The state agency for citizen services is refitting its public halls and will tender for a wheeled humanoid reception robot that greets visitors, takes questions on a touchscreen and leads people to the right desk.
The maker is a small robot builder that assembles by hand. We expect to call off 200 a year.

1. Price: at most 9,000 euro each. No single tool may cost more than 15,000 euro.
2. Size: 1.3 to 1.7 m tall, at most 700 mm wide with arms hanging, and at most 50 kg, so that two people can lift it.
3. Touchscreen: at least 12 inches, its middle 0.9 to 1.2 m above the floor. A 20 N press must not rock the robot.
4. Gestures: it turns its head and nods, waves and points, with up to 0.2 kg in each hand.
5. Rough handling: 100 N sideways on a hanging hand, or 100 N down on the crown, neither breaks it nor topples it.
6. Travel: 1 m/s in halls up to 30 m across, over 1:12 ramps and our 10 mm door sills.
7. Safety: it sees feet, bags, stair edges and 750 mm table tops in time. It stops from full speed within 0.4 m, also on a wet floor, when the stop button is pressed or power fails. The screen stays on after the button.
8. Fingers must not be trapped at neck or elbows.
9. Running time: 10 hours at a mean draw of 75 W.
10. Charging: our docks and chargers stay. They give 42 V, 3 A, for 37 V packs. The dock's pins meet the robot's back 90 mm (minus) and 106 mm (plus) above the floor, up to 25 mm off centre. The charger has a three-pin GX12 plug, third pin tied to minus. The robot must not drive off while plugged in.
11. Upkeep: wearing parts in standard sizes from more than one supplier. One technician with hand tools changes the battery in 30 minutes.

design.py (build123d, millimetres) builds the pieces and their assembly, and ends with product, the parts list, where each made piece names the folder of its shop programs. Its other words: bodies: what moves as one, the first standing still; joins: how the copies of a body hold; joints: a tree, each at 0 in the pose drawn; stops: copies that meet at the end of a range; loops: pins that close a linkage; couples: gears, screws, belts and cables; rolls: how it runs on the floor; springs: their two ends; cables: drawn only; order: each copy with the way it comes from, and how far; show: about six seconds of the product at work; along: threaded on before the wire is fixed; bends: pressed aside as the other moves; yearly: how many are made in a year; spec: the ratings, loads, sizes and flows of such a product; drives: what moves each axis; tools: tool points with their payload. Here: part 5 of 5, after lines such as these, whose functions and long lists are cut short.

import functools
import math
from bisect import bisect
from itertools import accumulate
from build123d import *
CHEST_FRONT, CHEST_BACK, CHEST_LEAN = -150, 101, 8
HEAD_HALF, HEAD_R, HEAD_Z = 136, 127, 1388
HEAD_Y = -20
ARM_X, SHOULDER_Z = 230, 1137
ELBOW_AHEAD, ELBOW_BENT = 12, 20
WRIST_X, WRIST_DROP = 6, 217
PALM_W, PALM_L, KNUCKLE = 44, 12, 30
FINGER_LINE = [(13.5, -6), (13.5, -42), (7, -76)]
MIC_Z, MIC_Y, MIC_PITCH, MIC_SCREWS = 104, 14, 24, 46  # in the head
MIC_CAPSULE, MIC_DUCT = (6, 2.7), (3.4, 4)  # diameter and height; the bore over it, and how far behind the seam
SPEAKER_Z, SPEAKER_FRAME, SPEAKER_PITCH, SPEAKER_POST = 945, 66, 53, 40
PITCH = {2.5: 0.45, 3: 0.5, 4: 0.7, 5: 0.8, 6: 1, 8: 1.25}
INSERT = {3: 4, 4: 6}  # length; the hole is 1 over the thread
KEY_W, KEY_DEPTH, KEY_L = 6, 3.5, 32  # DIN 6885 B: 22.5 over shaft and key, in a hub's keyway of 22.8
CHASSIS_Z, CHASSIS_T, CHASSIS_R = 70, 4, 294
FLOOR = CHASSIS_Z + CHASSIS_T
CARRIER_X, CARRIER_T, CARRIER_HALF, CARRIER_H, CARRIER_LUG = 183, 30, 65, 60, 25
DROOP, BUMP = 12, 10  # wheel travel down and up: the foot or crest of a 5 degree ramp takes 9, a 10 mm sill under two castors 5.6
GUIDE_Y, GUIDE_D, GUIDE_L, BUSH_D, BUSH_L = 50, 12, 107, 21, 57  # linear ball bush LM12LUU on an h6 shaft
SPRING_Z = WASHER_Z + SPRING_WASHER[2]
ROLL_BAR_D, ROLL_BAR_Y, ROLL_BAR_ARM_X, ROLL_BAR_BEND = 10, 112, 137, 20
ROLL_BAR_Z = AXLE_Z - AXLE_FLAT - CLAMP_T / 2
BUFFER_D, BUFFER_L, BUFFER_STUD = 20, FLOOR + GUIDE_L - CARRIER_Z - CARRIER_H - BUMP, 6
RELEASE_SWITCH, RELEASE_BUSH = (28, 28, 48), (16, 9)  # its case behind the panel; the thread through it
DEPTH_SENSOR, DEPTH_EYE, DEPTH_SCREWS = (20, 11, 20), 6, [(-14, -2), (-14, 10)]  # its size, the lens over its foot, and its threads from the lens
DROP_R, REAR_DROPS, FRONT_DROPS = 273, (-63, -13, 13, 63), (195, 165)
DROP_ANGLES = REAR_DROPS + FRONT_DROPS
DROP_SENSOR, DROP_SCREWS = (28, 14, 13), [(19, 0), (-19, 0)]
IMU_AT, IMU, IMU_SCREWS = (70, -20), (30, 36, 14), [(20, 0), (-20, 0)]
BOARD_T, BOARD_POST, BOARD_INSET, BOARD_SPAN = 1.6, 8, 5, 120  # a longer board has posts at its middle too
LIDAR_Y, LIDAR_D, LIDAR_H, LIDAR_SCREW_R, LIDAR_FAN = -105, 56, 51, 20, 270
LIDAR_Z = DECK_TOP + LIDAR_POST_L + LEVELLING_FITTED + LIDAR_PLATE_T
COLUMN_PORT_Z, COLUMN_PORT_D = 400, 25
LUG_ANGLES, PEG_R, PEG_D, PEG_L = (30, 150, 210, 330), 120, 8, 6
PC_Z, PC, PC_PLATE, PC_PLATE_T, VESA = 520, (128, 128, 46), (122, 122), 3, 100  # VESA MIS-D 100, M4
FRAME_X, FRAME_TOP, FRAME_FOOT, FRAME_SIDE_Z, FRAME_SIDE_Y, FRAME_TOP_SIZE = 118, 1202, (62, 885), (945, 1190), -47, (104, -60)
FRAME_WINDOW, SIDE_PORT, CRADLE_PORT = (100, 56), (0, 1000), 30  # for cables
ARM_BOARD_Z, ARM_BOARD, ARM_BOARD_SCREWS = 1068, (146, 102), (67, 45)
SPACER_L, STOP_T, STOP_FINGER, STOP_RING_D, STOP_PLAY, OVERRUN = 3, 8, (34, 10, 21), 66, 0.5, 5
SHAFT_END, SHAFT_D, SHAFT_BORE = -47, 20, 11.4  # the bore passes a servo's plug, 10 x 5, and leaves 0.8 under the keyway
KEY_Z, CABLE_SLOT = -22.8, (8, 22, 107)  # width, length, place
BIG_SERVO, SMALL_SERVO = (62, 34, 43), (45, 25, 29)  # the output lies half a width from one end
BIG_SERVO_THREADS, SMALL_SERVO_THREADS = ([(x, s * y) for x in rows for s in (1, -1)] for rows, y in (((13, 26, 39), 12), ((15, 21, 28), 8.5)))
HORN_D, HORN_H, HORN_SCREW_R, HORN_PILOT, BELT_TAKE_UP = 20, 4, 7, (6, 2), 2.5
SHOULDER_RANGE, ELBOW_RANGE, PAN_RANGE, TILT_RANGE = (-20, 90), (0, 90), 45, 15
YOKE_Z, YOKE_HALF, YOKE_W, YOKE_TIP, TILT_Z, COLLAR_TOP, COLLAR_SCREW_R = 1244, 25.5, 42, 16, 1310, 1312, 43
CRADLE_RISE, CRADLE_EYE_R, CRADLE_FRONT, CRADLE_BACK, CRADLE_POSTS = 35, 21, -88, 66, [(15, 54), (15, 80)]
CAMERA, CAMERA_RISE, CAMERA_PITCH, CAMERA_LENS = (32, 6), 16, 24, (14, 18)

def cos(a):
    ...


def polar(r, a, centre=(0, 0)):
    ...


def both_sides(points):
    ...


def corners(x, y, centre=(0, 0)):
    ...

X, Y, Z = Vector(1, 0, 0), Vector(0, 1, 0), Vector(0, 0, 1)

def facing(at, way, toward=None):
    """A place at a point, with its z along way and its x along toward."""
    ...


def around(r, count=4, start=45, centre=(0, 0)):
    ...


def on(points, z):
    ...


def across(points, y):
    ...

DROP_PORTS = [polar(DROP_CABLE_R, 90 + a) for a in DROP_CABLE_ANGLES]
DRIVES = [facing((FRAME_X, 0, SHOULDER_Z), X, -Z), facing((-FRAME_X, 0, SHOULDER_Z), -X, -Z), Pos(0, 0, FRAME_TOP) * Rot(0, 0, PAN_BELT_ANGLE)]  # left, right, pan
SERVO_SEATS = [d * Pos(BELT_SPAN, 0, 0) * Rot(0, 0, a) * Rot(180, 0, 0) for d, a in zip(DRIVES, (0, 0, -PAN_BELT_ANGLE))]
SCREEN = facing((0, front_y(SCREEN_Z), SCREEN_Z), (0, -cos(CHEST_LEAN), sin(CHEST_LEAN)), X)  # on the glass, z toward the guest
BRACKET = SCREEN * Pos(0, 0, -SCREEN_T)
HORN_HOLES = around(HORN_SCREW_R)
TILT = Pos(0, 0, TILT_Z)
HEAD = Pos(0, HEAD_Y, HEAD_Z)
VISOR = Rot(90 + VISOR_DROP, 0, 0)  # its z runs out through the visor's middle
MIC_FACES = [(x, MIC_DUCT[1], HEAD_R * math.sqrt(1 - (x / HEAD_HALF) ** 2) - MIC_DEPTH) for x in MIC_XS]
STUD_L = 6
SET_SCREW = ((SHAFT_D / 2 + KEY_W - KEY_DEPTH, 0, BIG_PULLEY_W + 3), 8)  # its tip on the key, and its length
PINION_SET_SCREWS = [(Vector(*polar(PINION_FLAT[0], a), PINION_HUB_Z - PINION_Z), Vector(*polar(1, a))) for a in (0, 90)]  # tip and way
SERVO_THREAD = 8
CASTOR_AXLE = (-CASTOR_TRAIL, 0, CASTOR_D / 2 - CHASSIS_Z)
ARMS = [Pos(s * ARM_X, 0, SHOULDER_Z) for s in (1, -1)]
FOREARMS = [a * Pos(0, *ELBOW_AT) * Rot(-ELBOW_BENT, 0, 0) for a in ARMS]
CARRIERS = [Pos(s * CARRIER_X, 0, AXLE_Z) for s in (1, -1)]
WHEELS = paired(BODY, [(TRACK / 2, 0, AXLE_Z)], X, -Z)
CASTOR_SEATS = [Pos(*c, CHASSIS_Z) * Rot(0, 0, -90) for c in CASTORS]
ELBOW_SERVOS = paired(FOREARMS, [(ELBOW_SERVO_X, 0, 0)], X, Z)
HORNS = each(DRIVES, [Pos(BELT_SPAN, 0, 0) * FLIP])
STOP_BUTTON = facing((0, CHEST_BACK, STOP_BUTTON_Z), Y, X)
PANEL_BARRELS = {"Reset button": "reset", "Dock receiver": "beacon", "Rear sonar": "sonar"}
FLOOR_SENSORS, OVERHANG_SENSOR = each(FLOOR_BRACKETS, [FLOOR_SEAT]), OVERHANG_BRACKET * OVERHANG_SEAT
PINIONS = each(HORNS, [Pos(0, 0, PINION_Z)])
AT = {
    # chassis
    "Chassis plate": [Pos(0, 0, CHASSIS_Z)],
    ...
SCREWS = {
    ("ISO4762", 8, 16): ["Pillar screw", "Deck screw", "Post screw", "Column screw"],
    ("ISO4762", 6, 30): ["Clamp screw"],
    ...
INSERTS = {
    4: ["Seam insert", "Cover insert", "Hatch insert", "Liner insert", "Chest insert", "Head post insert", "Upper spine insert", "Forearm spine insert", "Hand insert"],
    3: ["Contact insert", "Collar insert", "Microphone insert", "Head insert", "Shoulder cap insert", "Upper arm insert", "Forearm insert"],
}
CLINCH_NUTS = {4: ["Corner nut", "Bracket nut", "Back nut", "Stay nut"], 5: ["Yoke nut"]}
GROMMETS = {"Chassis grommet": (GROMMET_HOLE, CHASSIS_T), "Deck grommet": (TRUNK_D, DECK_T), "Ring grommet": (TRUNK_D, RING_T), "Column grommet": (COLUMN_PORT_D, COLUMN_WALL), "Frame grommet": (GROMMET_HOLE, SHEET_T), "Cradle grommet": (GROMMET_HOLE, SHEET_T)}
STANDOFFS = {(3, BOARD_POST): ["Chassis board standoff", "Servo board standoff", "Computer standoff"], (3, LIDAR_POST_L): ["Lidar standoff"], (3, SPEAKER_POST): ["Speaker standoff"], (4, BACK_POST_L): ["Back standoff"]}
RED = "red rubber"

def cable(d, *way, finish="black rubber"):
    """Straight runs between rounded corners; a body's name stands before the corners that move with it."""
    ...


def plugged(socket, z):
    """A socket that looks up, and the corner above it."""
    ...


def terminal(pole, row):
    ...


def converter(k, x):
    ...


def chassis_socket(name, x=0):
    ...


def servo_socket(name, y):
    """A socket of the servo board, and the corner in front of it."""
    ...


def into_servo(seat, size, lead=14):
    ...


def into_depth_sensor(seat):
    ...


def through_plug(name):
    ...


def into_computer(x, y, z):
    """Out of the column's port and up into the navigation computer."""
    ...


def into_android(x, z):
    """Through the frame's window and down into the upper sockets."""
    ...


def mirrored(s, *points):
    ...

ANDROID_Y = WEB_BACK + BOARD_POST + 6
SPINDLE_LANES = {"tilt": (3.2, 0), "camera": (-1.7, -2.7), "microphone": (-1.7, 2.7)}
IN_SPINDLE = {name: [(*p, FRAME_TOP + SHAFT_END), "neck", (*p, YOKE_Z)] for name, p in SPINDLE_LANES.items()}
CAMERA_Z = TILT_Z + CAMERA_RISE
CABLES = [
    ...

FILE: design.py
    *(
        cable(2.5, *plugged(chassis_socket(f"drop {k + 1}"), 104), *on(via, 104), (*port, 104), (*port, CHASSIS_Z - 10), (*polar(DROP_R - DROP_SENSOR[1] / 2, 90 + a), CHASSIS_Z - 10))
        for k, (port, a, via) in enumerate(zip(DROP_PORTS, DROP_ANGLES, [[]] * len(REAR_DROPS) + [[(s * 110, 165), (s * 110, -212)] for s in (1, -1)]))
    ),
    *(
        cable(2.5, *plugged(chassis_socket(f"floor {k + 1}"), 185), (s * 9, 70, 185), (s * 9, 0, 185), (s * 9, 0, COLUMN_PORT_Z), (s * 9, -45, COLUMN_PORT_Z), *into_depth_sensor(seat))
        for k, (s, seat) in enumerate(zip((1, -1), FLOOR_SENSORS))
    ),
    cable(2.5, *plugged(chassis_socket("overhang"), 164), (-33, 165, 164), (-15, 12, 164), (-15, 12, 211), (-42, -20, 211), *into_depth_sensor(OVERHANG_SENSOR)),
    cable(3, *plugged(chassis_socket("inertial"), 182), (7, 90, 182), (16, 24, 182), (16, 24, 208), (IMU_AT[0] - IMU[0] / 2, IMU_AT[1] + 10, 208)),
    # the trunk, behind the lidar and up the column
    cable(3.5, (20, LIDAR_Y + 19, LIDAR_Z + 3), (32, -73, LIDAR_Z + 3), (28, -35, 216), (5, -1, 216), *into_computer(5, -1, -5)),
    cable(5, *plugged(terminal(0, 1), 171), (-160, 146, 171), (-70, 116, 171), (-5, 6, 171), *into_computer(-5, 6, -5)),
    cable(3.5, *plugged(chassis_socket("computer"), 170), (-8, 100, 170), (-2, 17, 170), (-2, 17, 340), *into_computer(-5, 17, 5)),
    cable(5, *into_computer(5, 10, 5)[::-1], (5, 10, 900), *through_plug("network"), (-15, 18, 1075), (-15, 18, 1146), *into_android(-20, 1146)),
    cable(5, *plugged(terminal(1, 1), 178), (-65, 130, 178), (-13, 25, 178), (-13, 25, 400), *through_plug("logic"), (-54, 28, 1040), (-54, 28, 1112), (-44, 28, 1146), *into_android(-44, 1146)),
    cable(6, *plugged(converter(0, -4), 170), (13, 7, 170), (13, 7, 380), (16, 0, 500), (16, 0, 900), *through_plug("servos"), *servo_socket("supply", -2)[::-1]),
    cable(3.5, *plugged(chassis_socket("stop"), 170), (20, 100, 170), (5, 31, 170), (5, 31, 900), *through_plug("stop"), (15, 33, 1070), (15, 33, 1110), (7, 30, 1155), (7, CHEST_BACK - 47, 1155)),
    # chest
    cable(3, *servo_socket("computer", 20), (0, 20, 1075), (0, 20, 1133), *into_android(0, 1133)),
    cable(5, *into_android(40, 1147)[::-1], (40, 5, 1147), (0, -30, 1147), (0, -65, 1037), BRACKET.position),
    cable(3, (0, ANDROID_Y, ARM_BOARD_Z - ARM_BOARD[1] / 2), (0, ANDROID_Y, SPEAKER_Z + 20)),
    # arms
    *(cable(3.5, *servo_socket(f"{hand} shoulder", 10), *mirrored(s, (62, 10, 1080), (62, *SIDE_PORT), (FRAME_X + 2, *SIDE_PORT)), *into_servo(seat, BIG_SERVO, 18.7)) for hand, s, seat in zip(("left", "right"), (1, -1), SERVO_SEATS)),
    *(
        cable(3.5, *servo_socket(f"{hand} elbow", 0), *mirrored(s, (22.5, 0, SHOULDER_Z), (FRAME_X + SHAFT_END, 0, SHOULDER_Z)), f"{hand} upper arm", *mirrored(s, (FRAME_X + CABLE_SLOT[2], 0, SHOULDER_Z), (ARM_X - 13, 2, 1055), (ARM_X - 13, 8, 994)), *into_servo(seat, SMALL_SERVO, 9))
        for hand, s, seat in zip(("left", "right"), (1, -1), ELBOW_SERVOS)
    ),
    # neck and head
    cable(3.5, *servo_socket("head pan", -20), (60, -66, 1125), (110, -64, 1180), (110, -64, FRAME_TOP + SMALL_SERVO[2] / 2), *into_servo(SERVO_SEATS[2], SMALL_SERVO)),
    cable(3.5, *servo_socket("head tilt", 0), (*SPINDLE_LANES["tilt"], 1125), *IN_SPINDLE["tilt"], (*SPINDLE_LANES["tilt"], TILT_Z - BIG_SERVO[0] + BIG_SERVO[1] / 2 + 2)),
    cable(3, *into_android(23, 1135)[::-1], (23, 25, 1135), (-4, 8, 1128), (*SPINDLE_LANES["camera"], 1146), *IN_SPINDLE["camera"], (*SPINDLE_LANES["camera"], 1258), (0, -28, 1258), (0, -28, 1278), (16, -34, 1300), "head", (8, -28, 1338), (0, -58, 1338), (0, -72, CAMERA_Z), (0, CRADLE_FRONT, CAMERA_Z)),
    cable(3, *into_android(17, 1143)[::-1], (17, 30, 1143), (*SPINDLE_LANES["microphone"], 1143), *IN_SPINDLE["microphone"], (*SPINDLE_LANES["microphone"], 1258), (0, 28, 1258), (0, 28, 1278), (16, 34, 1305), "head", (0, CRADLE_PORT, 1332), (0, CRADLE_PORT, HEAD_Z + MIC_Z), (0, HEAD_Y + MIC_Y, HEAD_Z + MIC_Z)),
    *(
        cable(1, "head", *((HEAD * Pos(x + pad, *p)).position for p in ((y, z - MIC_CAPSULE[1]), (y, MIC_Z), (MIC_Y - BOARD_T, MIC_Z))), finish=finish)
        for x, y, z in MIC_FACES for pad, finish in ((1.2, RED), (-1.2, "black rubber"))
    ),
]


# ================================================================ the product
def copies(*names):
    return [f"{name}-{k + 1}" for name in names for k in range(len(AT[name]))]


def share(k, of, *names):
    """The copies that belong to the k-th of several like units."""
    return [c for name in names for c in copies(name)[k * len(AT[name]) // of:(k + 1) * len(AT[name]) // of]]


def made(names, material, finish):
    return {name: {"folder": name.lower().replace(" ", "_").replace("-", "_"), "material": material, "finish": finish} for name in names}


def handed(*names):
    return [f"{hand} {name}" for hand in ("Left", "Right") for name in names]


def threads(d, starts, way, length, male=False, pitch=None):
    return [{"male": male, "d": d, "pitch": pitch or PITCH[d], "from": list(p), "to": list(Vector(p) + way * length)} for p in starts]


def unit(sold_as, material, finish, grams, *tapped):
    return {"bought": sold_as, "material": material, "finish": finish, "grams": grams, **({"threads": sum(tapped, [])} if tapped else {})}


WHITE, ORIGIN = "#f1f1ee paint", [(0, 0, 0)]
HUB_MOTOR = "brushless hub servo motor 5.5 inch, 36 V 150 W, direct drive, 4 N m rated, 10 N m peak, with encoder, sealed bearings and rubber tyre"
CASTOR = "swivel castor, top plate 60 x 60, 50 x 20 rubber, 40 kg"
BIG_BUS_SERVO = "bus servo 12 V, 62 x 34 x 43, steel gears 273:1, 2.8 N m rated, 8.3 N m peak, 45 rpm, absolute magnetic encoder"
SMALL_BUS_SERVO = "bus servo 12 V, 45 x 25 x 29, steel gears 345:1, 1.6 N m rated, 4.9 N m peak, 60 rpm, absolute magnetic encoder"
E_STOP = "emergency stop switch for a 22.3 hole, red mushroom 40, turn to release, 2 NC"
F688 = "flanged ball bearing F688 2RS, 8 x 16 x 5"
POWER_RELAY = "power relay 30 A 48 V DC with mirror contact, coil 12 V 1.6 W"
KEY_SWITCH = "key-operated cam switch for a 16.2 hole, two positions, five poles, 16 A"
PANEL_UNITS = {
    "Reset button": ("flush momentary push button for a 12.2 hole, 2 A", 0.75, -Z),
    "Charge socket": ("charge socket GX12 for a 12.2 hole, three pins, 5 A", 1, Z),
    "Dock receiver": ("infrared dock beacon receiver M12, left and right field, 12 V, RS485", 1, -Z),
    "Rear sonar": ("ultrasonic range sensor M12, 30 to 400 mm, 12 V, RS485", 1, -Z),
}

PIECES = {
    **made(["Base front", "Base back", "Skirt half", "Chest front", "Chest back", "Waist cover", "Neck collar", "Head front", "Head back"], "ABS", WHITE),
    **made(["Visor"], "acrylic", "#0c0c0e plastic"),
    **made(["Rear hatch", "Ear cap", *handed("shoulder cap", "upper arm front", "upper arm back", "forearm front", "forearm back", "hand")], "PA12", WHITE),
    **made(["Slot liner"], "ABS", "#85878a plastic"),
    **made(["Cover lug", "Skirt foot lug", "Skirt hip lug", "Skirt tongue rail", "Skirt groove rail", "Microphone duct", "Bar block", *handed("seam tab", "upper chest lug", "lower chest lug")], "PA12", "white plastic"),
    **made(["Chassis plate", "Column tube", "Foot ring", "Hip ring", "Waist plate", "Computer plate", "Frame pad"], "mild steel S235", "dark grey paint"),
    **made(["Spring bridge", "Battery tray", "Battery strap", "Floor sensor bracket", "Overhang sensor bracket"], "mild steel S235", "zinc steel"),
    **made(["Anti-roll bar", "Stop finger", "Tilt yoke", "Head cradle"], "structural steel S355", "zinc steel"),
    **made(["Elbow bush"], "acetal (POM)", "white plastic"),
    **made(["Guide post"], "hardened shaft steel", "ground steel"),
    **made(["Idler sleeve", "Pinion shaft"], "stainless steel 303", "stainless steel"),
    **made(["Slot post"], "free-cutting steel 11SMnPb30", "zinc steel"),
    **made(["Wheel spring"], "spring steel", "blackened steel"),
    **made(["Wheel carrier", "Axle clamp", "Pinion cage", "Deck", "Deck pillar", "Shoulder housing", "Neck housing", "Shoulder spacer", "Neck spacer", "Shoulder stop ring", "Neck stop ring"], "aluminium 6061-T6", "aluminium"),
    **made(["Shoulder shaft", "Neck spindle", "Elbow hub", "Upper spine"], "aluminium 7075-T6", "aluminium"),
    **made(["Forearm spine"], "aluminium 7075-T6", WHITE),  # its eye shows above the cuff
    **made(["Lidar bracket", "Chest frame", "Chest stay", "Screen bracket"], "aluminium 5052-H32", "aluminium"),
    **made(["Dock contact"], "brass C260", "nickel"),
    **made(["Battery pad", "Column plug", "Speaker gasket"], "foam", "black rubber"),
    **made(["Neck guard"], "foam", "#f1f1ee plastic"),
    **made(handed("cuff lip"), "rubber EPDM", "#f1f1ee plastic"),  # 40 Shore A
    **made(["Chassis board", "Servo board"], "FR4", "green plastic"),

    **{name: {"bought": f"{standard} M{d}x{length}"} if standard != "ISO7380-2" else unit(f"flanged button head screw ISO 7380-2 M{d} x {length}", "stainless steel", "stainless steel", 1.5, threads(d, ORIGIN, -Z, length, True)) for (standard, d, length), names in SCREWS.items() for name in names},
    **{name: {"bought": f"INSERT M{d}x{INSERT[d]}"} for d, names in INSERTS.items() for name in names},
    **{name: {"bought": f"CLINCH M{d}"} for d, names in CLINCH_NUTS.items() for name in names},
    **{name: unit(f"hexagon standoff M{d} x {length}, male and female", "brass", "nickel", round(0.07 * d * length + 0.5), threads(d, ORIGIN, -Z, STUD_L, True), threads(d, [(0, 0, length)], -Z, STUD_L)) for (d, length), names in STANDOFFS.items() for name in names},
    **{f"{joint} bearing {ring} ring": {"bought": sold_as} for joint, sold_as in (("Shoulder", "BEARING 6804"), ("Neck", "BEARING 6805")) for ring in ("inner", "outer")},
    **{f"{joint} bearing {ring} ring": unit(F688, "steel", "steel", grams) for joint in ("Idler", "Pinion") for ring, grams in (("inner", 1.3), ("outer", 3))},
    **{f"{joint} servo": unit(sold_as, "aluminium", "black plastic", grams, threads(d, on(screws, 0), -Z, SERVO_THREAD)) for joints, sold_as, grams, d, screws in ((("Shoulder", "Tilt"), BIG_BUS_SERVO, 190, 3, BIG_SERVO_THREADS), (("Pan", "Elbow"), SMALL_BUS_SERVO, 68, 2.5, SMALL_SERVO_THREADS)) for joint in joints},
    **{f"{joint} servo horn": unit(sold_as, "steel", "steel", 8, threads(2.5, on(HORN_HOLES, HORN_H), -Z, HORN_H - 0.2)) for joints, sold_as in ((("Shoulder", "Tilt"), BIG_BUS_SERVO), (("Pan", "Elbow"), SMALL_BUS_SERVO)) for joint in joints},
    **{name: unit(sold_as, "brass", "nickel", 6, threads(12, ORIGIN, way, 9, True, pitch)) for name, (sold_as, pitch, way) in PANEL_UNITS.items()},
    **{f"{name} nut": unit(sold_as, "brass", "nickel", 1, threads(12, ORIGIN, -Z, 3, False, pitch)) for name, (sold_as, pitch, _) in PANEL_UNITS.items()},
    "Main switch": unit("snap-in on-off rocker switch for a 20 hole, 10 A", "pa6", "black plastic", 6),
    "Brake release switch": unit(KEY_SWITCH, "pa6", "black plastic", 60, threads(RELEASE_BUSH[0], ORIGIN, Z, RELEASE_BUSH[1], True, 1)),
    "Brake release nut": unit(KEY_SWITCH, "brass", "nickel", 2, threads(RELEASE_BUSH[0], ORIGIN, -Z, 3, False, 1)),
    "Hub motor stator": unit(HUB_MOTOR, "steel", "steel", 1050),
    "Hub motor wheel": unit(HUB_MOTOR, "rubber", "black rubber", 1000),
    "Castor plate": unit(CASTOR, "zinc steel", "zinc steel", 86),
    "Castor fork": unit(CASTOR, "zinc steel", "zinc steel", 93),
    "Castor wheel": unit(CASTOR, "rubber", "grey", 33),
    "Castor nut": {"bought": "ISO7040 M6"},
    "Guide bush": unit("linear ball bush 12 x 21 x 57, long, 657 N", "bearing steel", "ground steel", 80),
    "Spring seat washer": {"bought": "ISO7089 M12"},
    "Bump stop": unit(f"rubber buffer {BUFFER_D} x {BUFFER_L}, one stud M6 x {BUFFER_STUD}", "rubber", "black rubber", 16, threads(6, ORIGIN, Z, BUFFER_STUD, True)),
    "Battery": unit("lithium-ion battery 37 V 24 Ah, 10S8P 18650 of 3 Ah, with common-port protection board and thermistor", "PVC", "blue plastic", 4000),
    "Wheel driver": unit("dual hub servo driver 24 to 48 V, 2 x 15 A, RS485", "aluminium", "black paint", 430),
    "Servo converter": unit("DC-DC converter 30 to 60 V in, 12 V 20 A out, current limited", "aluminium", "aluminium", 290),
    "Logic converter": unit("DC-DC converter 30 to 60 V in, 12 V 6 A out, current limited", "aluminium", "aluminium", 240),
    "Terminal block": unit("terminal block 6 poles, 30 A, with cover", "pa6", "black plastic", 60),
    "Fuse holder": unit("fuse holder, three separate ways, with blade fuses 20 A, 5 A and 5 A, 58 V", "pa6", "black plastic", 50),
    **{name: unit(POWER_RELAY, "pa6", "black plastic", 70) for name in ("Isolating relay", "Drive relay")},
    "Precharge resistor": unit("wirewound resistor 47 ohm 25 W in an aluminium case", "aluminium", "aluminium", 14),
    "Brake relay": unit("relay module, four changeover contacts 16 A, coil 12 V 1.6 W", "pa6", "black plastic", 85),
    **{name: unit("multizone time-of-flight depth sensor 2 m, field 60 x 16 degrees, 50 Hz, 12 V 0.6 W, RS485", "ABS", "black plastic", 12, threads(3, across(DEPTH_SCREWS, -DEPTH_SENSOR[1] / 2), Y, DEPTH_SENSOR[1])) for name in ("Floor sensor", "Overhang sensor")},
    "Front drop sensor": unit("time-of-flight drop sensor 20 to 300 mm, 100 Hz, 12 V, RS485", "ABS", "black plastic", 7),
    "Drop sensor": unit("infrared drop sensor 5 V, 20 to 150 mm", "ABS", "black plastic", 6),
    "Inertial sensor": unit("nine-axis inertial sensor 5 V, I2C", "aluminium", "black paint", 20),
    "Lidar": unit("lidar 2D laser scanner 905 nm, 40 m, 5 V USB", "PC", "black plastic", 105, threads(3, on(around(LIDAR_SCREW_R, 3, -90), 0), Z, 8)),
    "Navigation computer": unit("fanless x86 mini computer 12 V 20 W, Wi-Fi, VESA 100", "aluminium", "dark grey paint", 650, threads(4, on(corners(VESA / 2, VESA / 2), 0), Z, 8)),
    "Touchscreen": unit("capacitive touchscreen monitor 13.3 inch, 1920 x 1080, 12 V 8 W, VESA 100", "glass", "#14124e plastic", 1100, threads(4, on(corners(VESA / 2, VESA / 2), 0), Z, 8)),
    "Android computer": unit("ARM single-board computer 12 V 10 W, 4 GB, 32 GB, Wi-Fi, audio amplifier, RS485", "FR4", "green plastic", 160),
    "Speaker": unit("loudspeaker 66 x 66, 4 ohm 3 W", "steel", "black paint", 120),
    "Camera": unit("USB camera module 1280 x 720, 5 V, wide lens", "ABS", "black plastic", 14, threads(3, on(both_sides([(CAMERA_PITCH / 2, 0)]), 0), Z, CAMERA[1])),
    "Microphone array": unit("USB microphone array board, four inputs for wired capsules, 5 V", "FR4", "green plastic", 7),
    "Microphone capsule": unit("electret microphone capsule 6 x 2.7, -42 dB, with dust felt and leads", "aluminium", "aluminium", 0.3),
    "Emergency stop body": unit(E_STOP, "pa6", "yellow plastic", 14, threads(22, [(0, 0, -0.5)], -Z, 12.5, True, 1.5)),
    "Emergency stop head": unit(E_STOP, "pa6", "red plastic", 14),
    "Emergency stop nut": unit(E_STOP, "pa6", "grey plastic", 4, threads(22, ORIGIN, -Z, 6, False, 1.5)),
    "Emergency stop contacts": unit(E_STOP, "pa6", "grey plastic", 28),
    "Big pulley": unit("timing pulley HTD 5M, 40 teeth, 15 mm belt, no flanges, bore 20, keyway 6 to DIN 6885", "aluminium 6061", "aluminium", 150, threads(5, [Vector(SET_SCREW[0]) + X * 0.3], X, 6.5)),
    "Small pulley": unit("timing pulley HTD 5M, 20 teeth, 15 mm belt, bore 8, hub for two set screws", "aluminium 6061", "aluminium", 42, *(threads(5, [tip + way], way, 8.5) for tip, way in PINION_SET_SCREWS)),
    "Timing belt": {**unit("timing belt HTD 5M, 5 mm pitch, 15 wide, endless, 300 long, 60 teeth", "rubber", "black rubber", 15), "flexible": True},
    **{name: {"bought": f"ISO4026 M5x{SET_SCREW[1]}"} for name in ("Set screw", "Pulley screw")},
    "Key": unit("key 6 x 6 x 32 with square ends, DIN 6885 B", "steel C45", "steel", 9),
    "Circlip": {**unit("external circlip DIN 471 20 x 1.2", "spring steel", "blackened steel", 1.3), "flexible": True},
    **{name: {**unit(f"nylon snap-in cable grommet for a {hole} mm hole, {panel} mm panel", "pa6", "black plastic", round(hole / 25, 1)), "flexible": True} for name, (hole, panel) in GROMMETS.items()},
    "Levelling pad": unit("silicone spacer 3.2 x 7 x 6", "silicone", "black rubber", 0.2),
    "Elbow stop pin": unit("hardened dowel pin 6 m6 x 14, steel, ISO 8734", "hardened steel", "steel", 3),
    "Elbow shim": unit("shim ring 20 x 28 x 0.3, steel, DIN 988", "steel", "steel", 0.7),
    "Servo spacer": unit("spacer sleeve 2.7 x 4.5 x 8", "aluminium", "aluminium", 0.2),
}

HANDS = ("left", "right")
ON_SHAFT = ("Key", "Stop finger", "Big pulley", "Set screw", "Circlip")
BODIES = {"chassis": ["Chassis plate-1"]}
JOINTS, STOPS, SPRINGS, LOOPS, COUPLES, MOTORS = [], [], [], [], [], []


def hinge(name, parent, child, place, axis, limits=None):
    JOINTS.append({"name": name, "type": "hinge", "on": parent, "moves": child, "at": list(place.position), "axis": list(axis), **({"range": list(limits)} if limits else {})})


def motor(joint, fixed, moving, rated, peak, speed):
    MOTORS.append({"joint": joint, "by": [fixed, moving], "rated": rated, "peak": peak, "speed": speed, "brake": False})


def belt_stage(k, joint, horn):
    BODIES[f"{joint} pinion"] = [horn, *share(k, 3, "Pinion shaft", "Horn screw", "Pinion bearing inner ring", "Small pulley", "Pulley screw")]
    hinge(f"{joint} pinion", "chassis", f"{joint} pinion", HORNS[k], Plane(DRIVES[k]).z_dir)
    COUPLES.append({"follows": f"{joint} pinion", "drive": joint, "between": [f"Small pulley-{k + 1}", f"Big pulley-{k + 1}"], "belt": f"Timing belt-{k + 1}"})


for k, hand in enumerate(HANDS):
    n, s, Hand = k + 1, 1 - 2 * k, hand.capitalize()
    BODIES[f"{hand} carrier"] = share(k, 2, "Wheel carrier", "Guide bush", "Spring seat washer", "Hub motor stator", "Axle clamp", "Clamp screw")
    BODIES[f"{hand} wheel"] = [f"Hub motor wheel-{n}"]
    JOINTS.append({"name": f"{hand} suspension", "type": "slide", "on": "chassis", "moves": f"{hand} carrier", "at": list(CARRIERS[k].position), "axis": [0, 0, 1], "range": [-DROOP, BUMP]})
    STOPS += [{"joint": f"{hand} suspension", "at": -DROOP, "between": [f"Wheel carrier-{n}", "Chassis plate-1"]}, {"joint": f"{hand} suspension", "at": BUMP, "between": [f"Wheel carrier-{n}", f"Bump stop-{n}"]}]
    SPRINGS += [{"copy": c, "from": [f"{hand} carrier", [s * CARRIER_X, y, SPRING_Z]], "to": ["chassis", [s * CARRIER_X, y, FLOOR + GUIDE_L]]} for c, y in zip(share(k, 2, "Wheel spring"), (GUIDE_Y, -GUIDE_Y))]
    LOOPS.append({"between": [f"{hand} carrier", "anti-roll bar"], "type": "slot", "at": [s * CARRIER_X, 0, ROLL_BAR_Z], "axis": [1, 0, 0], "along": [0, 1, 0]})
    hinge(f"{hand} wheel", f"{hand} carrier", f"{hand} wheel", WHEELS[k], X)
    motor(f"{hand} wheel", f"Hub motor stator-{n}", f"Hub motor wheel-{n}", 4, 10, 820)

    BODIES[f"{hand} upper arm"] = [*copies(*(f"{Hand} {p}" for p in ("shoulder cap", "upper arm front", "upper arm back"))), *share(k, 3, *ON_SHAFT), *share(k, 2, "Shoulder shaft", "Shoulder spacer", "Shoulder bearing inner ring", "Upper spine", "Shaft screw", "Shoulder cap insert", "Shoulder cap screw", "Elbow servo", "Servo spacer", "Elbow servo screw", "Elbow bush", "Upper spine insert", "Upper spine screw", "Upper arm insert", "Upper arm screw")]
    BODIES[f"{hand} forearm"] = [*copies(*(f"{Hand} {p}" for p in ("forearm front", "cuff lip", "forearm back", "hand"))), *share(k, 2, "Elbow servo horn", "Elbow hub", "Hub screw", "Elbow shim", "Forearm spine", "Elbow stop pin", "Forearm spine insert", "Forearm spine screw", "Forearm insert", "Forearm screw", "Hand insert", "Hand screw")]
    hinge(f"{hand} shoulder", "chassis", f"{hand} upper arm", ARMS[k], -X, SHOULDER_RANGE)
    belt_stage(k, f"{hand} shoulder", f"Shoulder servo horn-{n}")
    motor(f"{hand} shoulder", f"Shoulder servo-{n}", f"Shoulder servo horn-{n}", 5, 8, 45)
    hinge(f"{hand} elbow", f"{hand} upper arm", f"{hand} forearm", FOREARMS[k], -X, [a - ELBOW_BENT for a in ELBOW_RANGE])
    motor(f"{hand} elbow", f"Elbow servo-{n}", f"Elbow servo horn-{n}", 1.5, 4, 60)

BODIES["anti-roll bar"] = copies("Anti-roll bar")
hinge("anti-roll bar", "chassis", "anti-roll bar", AT["Anti-roll bar"][0], -X, [round(math.degrees(math.asin(rise / ROLL_BAR_Y)), 2) for rise in (-DROOP, BUMP)])

for k, seat in enumerate(CASTOR_SEATS):
    fork, wheel = f"castor {k + 1} fork", f"castor {k + 1} wheel"
    BODIES[fork], BODIES[wheel] = [f"Castor fork-{k + 1}"], [f"Castor wheel-{k + 1}"]
    hinge(f"castor {k + 1} swivel", "chassis", fork, seat, Z)
    hinge(wheel, fork, wheel, seat * Pos(*CASTOR_AXLE), X)

BODIES["neck"] = [*share(2, 3, *ON_SHAFT), *copies("Neck spindle", "Neck spacer", "Neck bearing inner ring", "Tilt yoke", "Yoke screw", "Yoke nut", "Idler sleeve", "Idler screw", "Idler bearing inner ring", "Tilt stop screw", "Tilt servo", "Tilt servo screw")]
BODIES["head"] = copies("Tilt servo horn", "Head cradle", "Cradle grommet", "Cradle screw", "Idler bearing outer ring", "Camera", "Camera screw", "Head back", "Head front", "Head post insert", "Head post screw", "Microphone array", "Microphone insert", "Microphone screw", "Microphone duct", "Microphone capsule", "Neck guard", "Visor", "Ear cap", "Head insert", "Head screw")
BODIES["stop button"] = ["Emergency stop head-1"]
hinge("head pan", "chassis", "neck", Pos(0, 0, YOKE_Z), Z, (-PAN_RANGE, PAN_RANGE))
belt_stage(2, "head pan", "Pan servo horn-1")
motor("head pan", "Pan servo-1", "Pan servo horn-1", 1.5, 4, 60)
hinge("head tilt", "neck", "head", TILT, X, (-TILT_RANGE, TILT_RANGE))
motor("head tilt", "Tilt servo-1", "Tilt servo horn-1", 2, 6, 45)
JOINTS.append({"name": "stop button", "type": "slide", "on": "chassis", "moves": "stop button", "at": list(STOP_BUTTON.position), "axis": [0, -1, 0], "range": [0, 5], "holds_by": ["Emergency stop head-1", "Emergency stop body-1"]})


def joined(small, large, how):
    """Each of the small copies to its share of the large ones."""
    small, large = copies(small), copies(*large)
    return [[c, large[k * len(large) // len(small)], how] for k, c in enumerate(small)]


CHEST_LUG_NAMES = ("Left upper chest lug", "Right upper chest lug", "Right lower chest lug", "Left lower chest lug")
COLUMN_PLATES = ("Foot ring", "Hip ring", "Waist plate", "Computer plate", "Frame pad")
JOINS = [
    *(j for name in COLUMN_PLATES for j in joined(name, ["Column tube"], "weld")),  # MAG fillets, in a jig
    *joined("Cover lug", ["Base front", "Base back"], "glue"),  # lugs, rails and tabs are bonded with methacrylate, rubber with primed cyanoacrylate; foam is self-adhesive or takes contact cement
    *(j for small, large in (*((tab, "Base front") for tab in handed("seam tab")), *((f"Skirt {name}", "Skirt half") for name in ("foot lug", "hip lug", "tongue rail", "groove rail")), *((lug, "Chest front") for lug in CHEST_LUG_NAMES), ("Visor", "Head front"), ("Battery pad", "Battery strap"), ("Speaker gasket", "Speaker"), ("Microphone duct", "Head back"), ("Microphone capsule", "Microphone duct"), ("Neck guard", "Head back"), *zip(handed("cuff lip"), handed("forearm front"))) for j in joined(small, [large], "glue")),
    *(j for small, large in zip((*GROMMETS, "Main switch"), ("Chassis plate", "Deck", "Foot ring", "Column tube", "Chest frame", "Head cradle", "Rear hatch")) for j in joined(small, [large], "snap")),
    *(j for small, large in (  # inserts are knurled and melted in, and nuts clinched
        ("Seam insert", handed("seam tab")), ("Cover insert", ["Rear hatch"]), ("Hatch insert", ["Rear hatch"]), ("Contact insert", ["Rear hatch"]), ("Liner insert", ["Slot liner"]), ("Chest insert", CHEST_LUG_NAMES), ("Collar insert", ["Neck collar"]),
        ("Head post insert", ["Head back"]), ("Microphone insert", ["Head back"]), ("Head insert", ["Head front"]), ("Shoulder cap insert", handed("shoulder cap")),
        ("Upper arm insert", handed("upper arm front")), ("Upper spine insert", handed("upper arm front")), ("Forearm insert", handed("forearm front")), ("Forearm spine insert", handed("forearm front")), ("Hand insert", handed("hand")),
        ("Corner nut", ["Chest frame"]), ("Bracket nut", ["Chest frame"]), ("Back nut", ["Chest frame"]), ("Stay nut", ["Chest stay"]), ("Yoke nut", ["Tilt yoke"]),
        ("Shoulder bearing outer ring", ["Shoulder housing"]), ("Neck bearing outer ring", ["Neck housing"]), ("Idler bearing outer ring", ["Head cradle"]), ("Pinion bearing outer ring", ["Pinion cage"]),
        ("Elbow stop pin", ["Forearm spine"]), ("Column plug", ["Column tube"]),
    ) for j in joined(small, large, "press")),
    *joined("Pinion bearing inner ring", ["Pinion shaft"], "glue"), ["Neck bearing inner ring-2", "Neck spindle-1", "glue"],  # with slow, demountable bearing retainer, which sets after the screws are tight
]


# ---------------------------------------------------------------- order of assembly
# Screws go into metal with medium thread lock. Cables are laid as their units go in, and the column's plug after them
# Lugs, rails and tabs are bonded while they sit in a fixture that copies the plate, rings or bracket which they will meet, with the shell in its routing nest
def put(what, way=None, travel=300, **more):
    names = copies(what) if isinstance(what, str) and what in AT else [what] if isinstance(what, str) else what
    return [{"put": names, **({"from": list(way), "travel": travel} if way is not None else {}), **more}]


def driven(what, travel=24):
    """Screws, inserts, nuts and standoffs, each along its own axis."""
    ways = {}
    for c in copies(what) if isinstance(what, str) else what:
        name, _, n = c.rpartition("-")
        ways.setdefault(tuple(round(v, 4) for v in Plane(AT[name][int(n) - 1]).z_dir), []).append(c)
    return [step for way, names in ways.items() for step in put(names, way, travel)]


def group(name, *steps):
    return [{"group": name, "steps": sum(steps, [])}]


def by_path(what, *moves):
    return put(what, path=[list(m) for m in moves])


def bearing_pair(joint, k):
    return [f"{joint} bearing {ring} ring-{k}" for ring in ("outer", "inner")]


def wheel_unit(k):
    """The posts are screwed tight while they stand in the carrier's bushes, which set their distance."""
    mine = lambda name: share(k, 2, name)
    return [
        *group(f"bridge {k + 1}", put(mine("Spring bridge")), put(mine("Bump stop"), -Z, 20)),
        *group(f"carrier {k + 1}", put(mine("Wheel carrier")), put(mine("Guide bush"), Z, 70), put(mine("Spring seat washer"), Z, 20), put(mine("Guide post"), Z, 120), put(mine("Wheel spring"), Z, 60), put(f"@bridge {k + 1}", Z, 40), driven(mine("Bridge screw"))),
        *put(f"@carrier {k + 1}", Z, 40),
        *put(mine("Hub motor stator") + mine("Hub motor wheel"), -Z, 160),
    ]


def drive_housing(k, joint):
    out, n = Plane(DRIVES[k]).z_dir, k % 2 + 1
    return [
        *group(f"housing {k + 1}", put([f"{joint} housing-{n}"]), put(bearing_pair(joint, 2 * n - 1), -out, 20), put(bearing_pair(joint, 2 * n), out, 20)), *put(f"@housing {k + 1}", out, 60),
        *put([f"{joint} stop ring-{n}"], -out, 30), *driven(share(k, 3, "Housing screw")),
    ]


def drive_pinion(k, servo):
    """The cage is held inside the frame, and the servo's shaft goes in from outside, through bearings and pinion."""
    plane, n, mine = Plane(DRIVES[k]), k % 2 + 1, lambda name: share(k, 3, name)
    out = plane.z_dir
    return [
        *group(f"cage {k + 1}", put(mine("Pinion cage")), put(bearing_pair("Pinion", 2 * k + 1), out, 20), put(bearing_pair("Pinion", 2 * k + 2), -out, 20)),
        *group(f"servo {k + 1}", put([f"{servo}-{n}", f"{servo} horn-{n}"]), put(mine("Pinion shaft"), -out, 20), driven(mine("Horn screw"), 50)),
        *by_path(f"@cage {k + 1}", -out * 12, -Y * 150), *by_path(mine("Small pulley"), -Y * 150), *put(f"@servo {k + 1}", out, 60),
        *(step for screw, (_, way) in zip(mine("Pulley screw"), PINION_SET_SCREWS) for step in by_path([screw], Plane(PINIONS[k] * facing((0, 0, 0), way)).z_dir * 15, -out * 25, -Y * 150)),
    ]


def drive_pulley(k, spacer):
    plane, mine = Plane(DRIVES[k]), lambda name: share(k, 3, name)
    slid = lambda what, travel: by_path(what, -plane.z_dir * travel, (0, -150, -100))
    return [
        *slid([spacer], 45), *by_path(mine("Key"), plane.x_dir * (KEY_DEPTH + 0.1), -plane.z_dir * STOP_T, -Y * 150), *slid(mine("Stop finger"), 43),
        *put(mine("Timing belt"), in_place="wound"),  # it is endless: round the bare shaft it has 45 to spare, and passes over cage and pinion flange
        *slid(mine("Big pulley"), 36),  # endwise into the belt's loop, with the cage at the inner end of its slots
        *slid(mine("Circlip"), 12), *driven(mine("Set screw"), 12),
        *driven(share(k, 2, "Shoulder servo screw") if k < 2 else "Pan servo screw", 40 if k < 2 else 24),  # while a spring gauge pulls the cage along its slots with 160 N
    ]


def arm(k):
    hand, mine, out = HANDS[k].capitalize(), lambda name: share(k, 2, name), X * (1 - 2 * k)
    back = Plane(FOREARMS[k]).y_dir
    return [
        *(step for piece, *inserts in (("shoulder cap", "Shoulder cap insert"), ("upper arm front", "Upper arm insert", "Upper spine insert"), ("forearm front", "Forearm insert", "Forearm spine insert"), ("hand", "Hand insert")) for step in group(f"{hand} {piece}", put(f"{hand} {piece}"), *(driven(mine(name), 10) for name in inserts))),
        *group(f"{hand} cuff", put(f"@{hand} forearm front"), put(f"{hand} cuff lip", back, 60)),
        *group(f"forearm spine {k + 1}", put(mine("Forearm spine")), driven(mine("Elbow stop pin"))),
        *group(
            f"arm {k + 1}", put(mine("Upper spine")), by_path(f"@{hand} shoulder cap", out * 10, Z * 150), driven(mine("Shoulder cap screw"), 90), put(mine("Shoulder shaft"), -out, 100), driven(mine("Shaft screw"), 90),
            put(mine("Elbow bush")[:1], -out, 20), put(mine("Elbow bush")[1:], out, 20), put(mine("Elbow shim")[:1], -out, 20), put(mine("Elbow hub"), -out, 30), put(mine("Elbow shim")[1:], out, 20),
            put(mine("Servo spacer"), -out, 30), put(mine("Elbow servo") + mine("Elbow servo horn"), -out, 40), put(f"@forearm spine {k + 1}", out, 40), driven(mine("Hub screw")), driven(mine("Elbow servo screw")),
            put(f"@{hand} upper arm front", -Y, 80), driven(mine("Upper spine screw")), put(f"{hand} upper arm back", Y, 80), driven(mine("Upper arm screw")),
            put(f"@{hand} hand", -out, 50), driven(mine("Hand screw")),
            put(f"@{hand} cuff", -back, 80), driven(mine("Forearm spine screw")), put(f"{hand} forearm back", back, 80), driven(mine("Forearm screw"), 40),
        ),
        *drive_pinion(k, "Shoulder servo"), *put(f"@arm {k + 1}", out, 140), *drive_pulley(k, f"Shoulder spacer-{k + 1}"),
    ]


SCREEN_OUT = Plane(SCREEN).z_dir
ORDER = [
    # 1 running gear
    *put("Chassis plate"), *(step for k in range(4) for step in put(share(k, 4, "Castor plate", "Castor fork", "Castor wheel"), -Z, 40)), *driven("Castor screw"), *driven("Castor nut"),
    *wheel_unit(0), *wheel_unit(1), *driven("Guide screw"),
    *group("bar", put("Anti-roll bar"), put("Axle clamp-1", X, 40), put("Axle clamp-2", -X, 40)),
    *put(share(0, 2, "Bar block"), -Z, 40), *put("@bar", -Z, 60), *driven("Clamp screw", 40), *put(share(1, 2, "Bar block"), -Z, 40), *driven("Bar block screw", 40),
    *driven("Chassis grommet"), *put(copies("Drop sensor", "Front drop sensor"), -Z, 40), *driven("Drop sensor screw"),
    # 2 supply
    *put("Battery tray", Z, 100), *put("Battery", Z, 100), *group("strap", put("Battery strap"), put("Battery pad", -Z, 90)), *put("@strap", Z, 100), *driven("Strap screw"),
    *put(copies("Wheel driver", "Servo converter", "Logic converter", "Terminal block", "Fuse holder", "Isolating relay", "Drive relay", "Precharge resistor", "Brake relay"), Z, 100), *driven("Unit screw"),
    *driven("Chassis board standoff"), *put("Chassis board", Z, 100), *driven("Chassis board screw"),
    # 3 deck, lidar and rear hatch
    *put("Deck pillar", Z, 100), *driven("Pillar screw"),
    *group("lidar", put("Lidar bracket"), put("Lidar", Z, 30), driven("Lidar screw")),
    *group("overhang sensor", put("Overhang sensor bracket"), put("Overhang sensor", Z, 50), driven("Overhang sensor screw")),
    *group(
        "deck", put("Deck"), driven("Deck grommet"), put("Slot post", Z, 30), driven("Post screw"), put("Inertial sensor", Z, 30), driven("Inertial sensor screw"),
        put("@overhang sensor", Z, 60), driven("Overhang bracket screw", 60), driven("Lidar standoff"), driven("Levelling pad"), put("@lidar", Z, 60), driven("Levelling screw"),
    ),
    *put("@deck", Z, 60), *driven("Deck screw"),
    *group(
        "hatch", put("Rear hatch"), driven("Hatch insert"), driven("Cover insert"), driven("Contact insert"), put("Dock contact", Y, 20), driven("Contact screw"), put("Main switch", Y, 30),
        *(put(piece, Y, 30) + put(f"{piece} nut", -Y, 60) for piece in PANEL_BARRELS), put("Charge socket", -Y, 60), put("Charge socket nut", Y, 20), put("Brake release switch", -Y, 60), put("Brake release nut", Y, 20),
    ),
    *put("@hatch", Y, 60), *driven("Hatch screw"),
    # 4 column, skirt and waist
    *group("liner", put("Slot liner"), driven("Liner insert")), *put("@liner", Z, 60),
    *group("column", put("Column tube"), put("Foot ring", -Z, 30), put("Hip ring", Z), put("Waist plate", Z, 200), put("Computer plate", -Y, 100), put("Frame pad-1", Y, 100), put("Frame pad-2", -Y, 100), driven("Ring grommet"), driven("Column grommet"), driven("Column plug")),
    *put("@column", Z, 60), *driven("Column screw"), *driven("Liner screw"),
    *(step for k in range(2) for step in group(f"floor sensor {k + 1}", put(share(k, 2, "Floor sensor bracket")), put(share(k, 2, "Floor sensor"), Z, 50), driven(share(k, 2, "Floor sensor screw"))) + put(f"@floor sensor {k + 1}", Z, 60)),
    *driven("Floor bracket screw", 60), *put("Navigation computer", -Y, 150), *driven("Computer screw"),
    *(step for k, out in enumerate((-Y, Y)) for step in group(f"skirt {k + 1}", put(share(k, 2, "Skirt half")), put(share(k, 2, "Skirt foot lug", "Skirt hip lug", "Skirt tongue rail", "Skirt groove rail"), -out, 150)) + by_path(f"@skirt {k + 1}", Z * PEG_L, out * 200)),
    *driven("Skirt screw", 40), *put("Waist cover", Z), *driven("Waist screw"),
    # 5 chest frame with its bearings and the neck
    *group("collar", put("Neck collar"), driven("Collar insert")),
    *group("yoke", put("Tilt yoke"), driven("Yoke nut", 20)),
    *group(
        "chest", put("Chest frame"), driven("Corner nut"), driven("Bracket nut"), driven("Back nut"), driven("Corner screw"), driven("Frame grommet"), drive_housing(0, "Shoulder"), drive_housing(1, "Shoulder"), drive_housing(2, "Neck"),
        put("Neck spindle", Z, 100), put("@yoke", Z, 40), driven("Yoke screw", 90), by_path(copies("Tilt servo", "Tilt servo horn"), -X * 4.5, Z * 90), driven("Tilt servo screw"),
        put("@collar", Z, 150), driven("Collar screw"),
        driven("Servo board standoff"), put("Servo board", -Y, 100), driven("Servo board screw"),
    ),
    *put("@chest", Z, 200), *driven("Frame screw"),
    *group("stay", put("Chest stay"), driven("Stay nut")), *put("@stay", -Y, 100), *driven("Stay screw"), *driven("Stay side screw"),
    *driven("Computer standoff"), *put("Android computer", Y, 60), *driven("Computer board screw"), *driven("Speaker standoff"), *put("Speaker", Y, 60), *driven("Speaker screw"), *put("Speaker gasket", Y, 20), *driven("Back standoff"),
    # 6 arms, then the pan drive, whose cage would be in the left pulley's way; a ball-end driver passes that pulley to two of its screws
    *arm(0), *arm(1), *drive_pinion(2, "Pan servo"), *drive_pulley(2, "Neck spacer-1"),
    # 7 screen and chest shells
    *group("screen", put("Screen bracket"), put("Touchscreen", SCREEN_OUT, 30), driven("Screen screw")), *put("@screen", -Y, 120), *driven("Bracket screw"),
    *(step for k, lug in enumerate(CHEST_LUG_NAMES) for step in group(lug, put(lug), driven([f"Chest insert-{k + 1}"]))),
    *group("chest front", put("Chest front"), *(put(f"@{lug}", Y, 150) for lug in CHEST_LUG_NAMES)), *put("@chest front", -Y, 200), *driven("Chest screw"),
    *group("chest back", put("Chest back"), put(copies("Emergency stop body", "Emergency stop head"), Y, 40), put("Emergency stop nut", -Y, 40), put("Emergency stop contacts", -Y, 60)),
    *put("@chest back", Y, 150), *driven("Back screw"),
    # 8 head
    *group("cradle", put("Head cradle"), driven("Cradle grommet"), put("Camera", -Y, 30), driven("Camera screw")),
    *put("Neck guard", Z, 80), *put("@cradle", Z, 80), *driven("Cradle screw"), *put(bearing_pair("Idler", 1), -X, 14), *driven("Idler sleeve"), *driven("Idler screw"), *driven("Tilt stop screw", 30),
    *group("duct", put("Microphone duct"), put("Microphone capsule", -Z, 20)),
    *group("head back", put("Head back"), driven("Head post insert"), driven("Microphone insert"), put("Microphone array", -Y, 40), driven("Microphone screw"), put("@duct", -Y, 40)),
    *put("@head back", Y, 200), *driven("Head post screw"), *put("Ear cap", -Y, 80),
    *group("head front", put("Head front"), driven("Head insert"), put("Visor", Plane(VISOR).z_dir, 40)), *put("@head front", -Y, 200), *driven("Head screw", 70),
    # 9 base cover
    *(step for k, tab in enumerate(handed("seam tab")) for step in group(tab, put(tab), driven(share(k, 2, "Seam insert"), 10))),
    *group("base front", put("Base front"), put(share(0, 2, "Cover lug"), Y), *(put(f"@{tab}", Y, 60) for tab in handed("seam tab"))), *put("@base front", -Y, 350),
    *group("base back", put("Base back"), put(share(1, 2, "Cover lug"), -Y)), *put("@base back", Y, 330), *driven("Cover screw"),
]

PALMS = [list((f * Pos(s * (FINGER_LINE[1][0] + WRIST_X), 0, -WRIST_DROP / cos(ELBOW_BENT) - KNUCKLE / 2)).position) for f, s in zip(FOREARMS, (1, -1))]
KNOCKS = [{"on": "Left hand-1", "newtons": 100, "way": [1, 0, 0], "at": PALMS[0]}, {"on": "Head back-1", "newtons": 100, "way": [0, 0, -1], "at": [0, HEAD_Y + 10, HEAD_Z + HEAD_R - 0.5]}]

product = {
    "name": "Wheeled humanoid reception robot",
    "yearly": 200,
    "pieces": PIECES,
    "bodies": BODIES,
    "joins": JOINS,
    "joints": JOINTS,
    "stops": STOPS,
    "springs": SPRINGS,
    "loops": LOOPS,
    "couples": COUPLES,
    "bends": [["Neck guard-1", "Neck collar-1"]],
    "drives": MOTORS,
    "tools": [{"on": f"{hand} hand-1", "at": palm, "payload_kg": 0.2} for hand, palm in zip(("Left", "Right"), PALMS)],
    "rolls": {"along": [0, -1, 0], "wheels": [*([f"{hand} wheel", f"Hub motor wheel-{k + 1}"] for k, hand in enumerate(HANDS)), *([f"castor {k} wheel", f"Castor wheel-{k}"] for k in range(1, 5))]},
    "cables": CABLES,
    "order": ORDER,
    "show": [
        {"move": {"roll": 400, "head pan": -30}, "seconds": 1.5},
        {"move": {"head pan": 0, "head tilt": 12, "left shoulder": 25, "right shoulder": 25, "left elbow": 50, "right elbow": 50}, "seconds": 1.2},
        {"move": {"head tilt": -10, "right shoulder": 85, "right elbow": 65, "left shoulder": 0, "left elbow": 0}, "seconds": 1.4},
        {"move": {"right elbow": 20}, "seconds": 0.8},
        {"move": {"head pan": 40, "head tilt": 0, "right shoulder": 0, "right elbow": 0, "left shoulder": 70, "left elbow": -15}, "seconds": 1.9},
        {"move": {"roll": 0, "head pan": 0, "left shoulder": 0, "left elbow": 0}, "seconds": 1.6},
    ],
    "spec": {"grams": 40000, "size": [612, None, 1515], "volts": 37, "watts": 75, "run_hours": 10, "use": "indoor", "loads": KNOCKS},
}
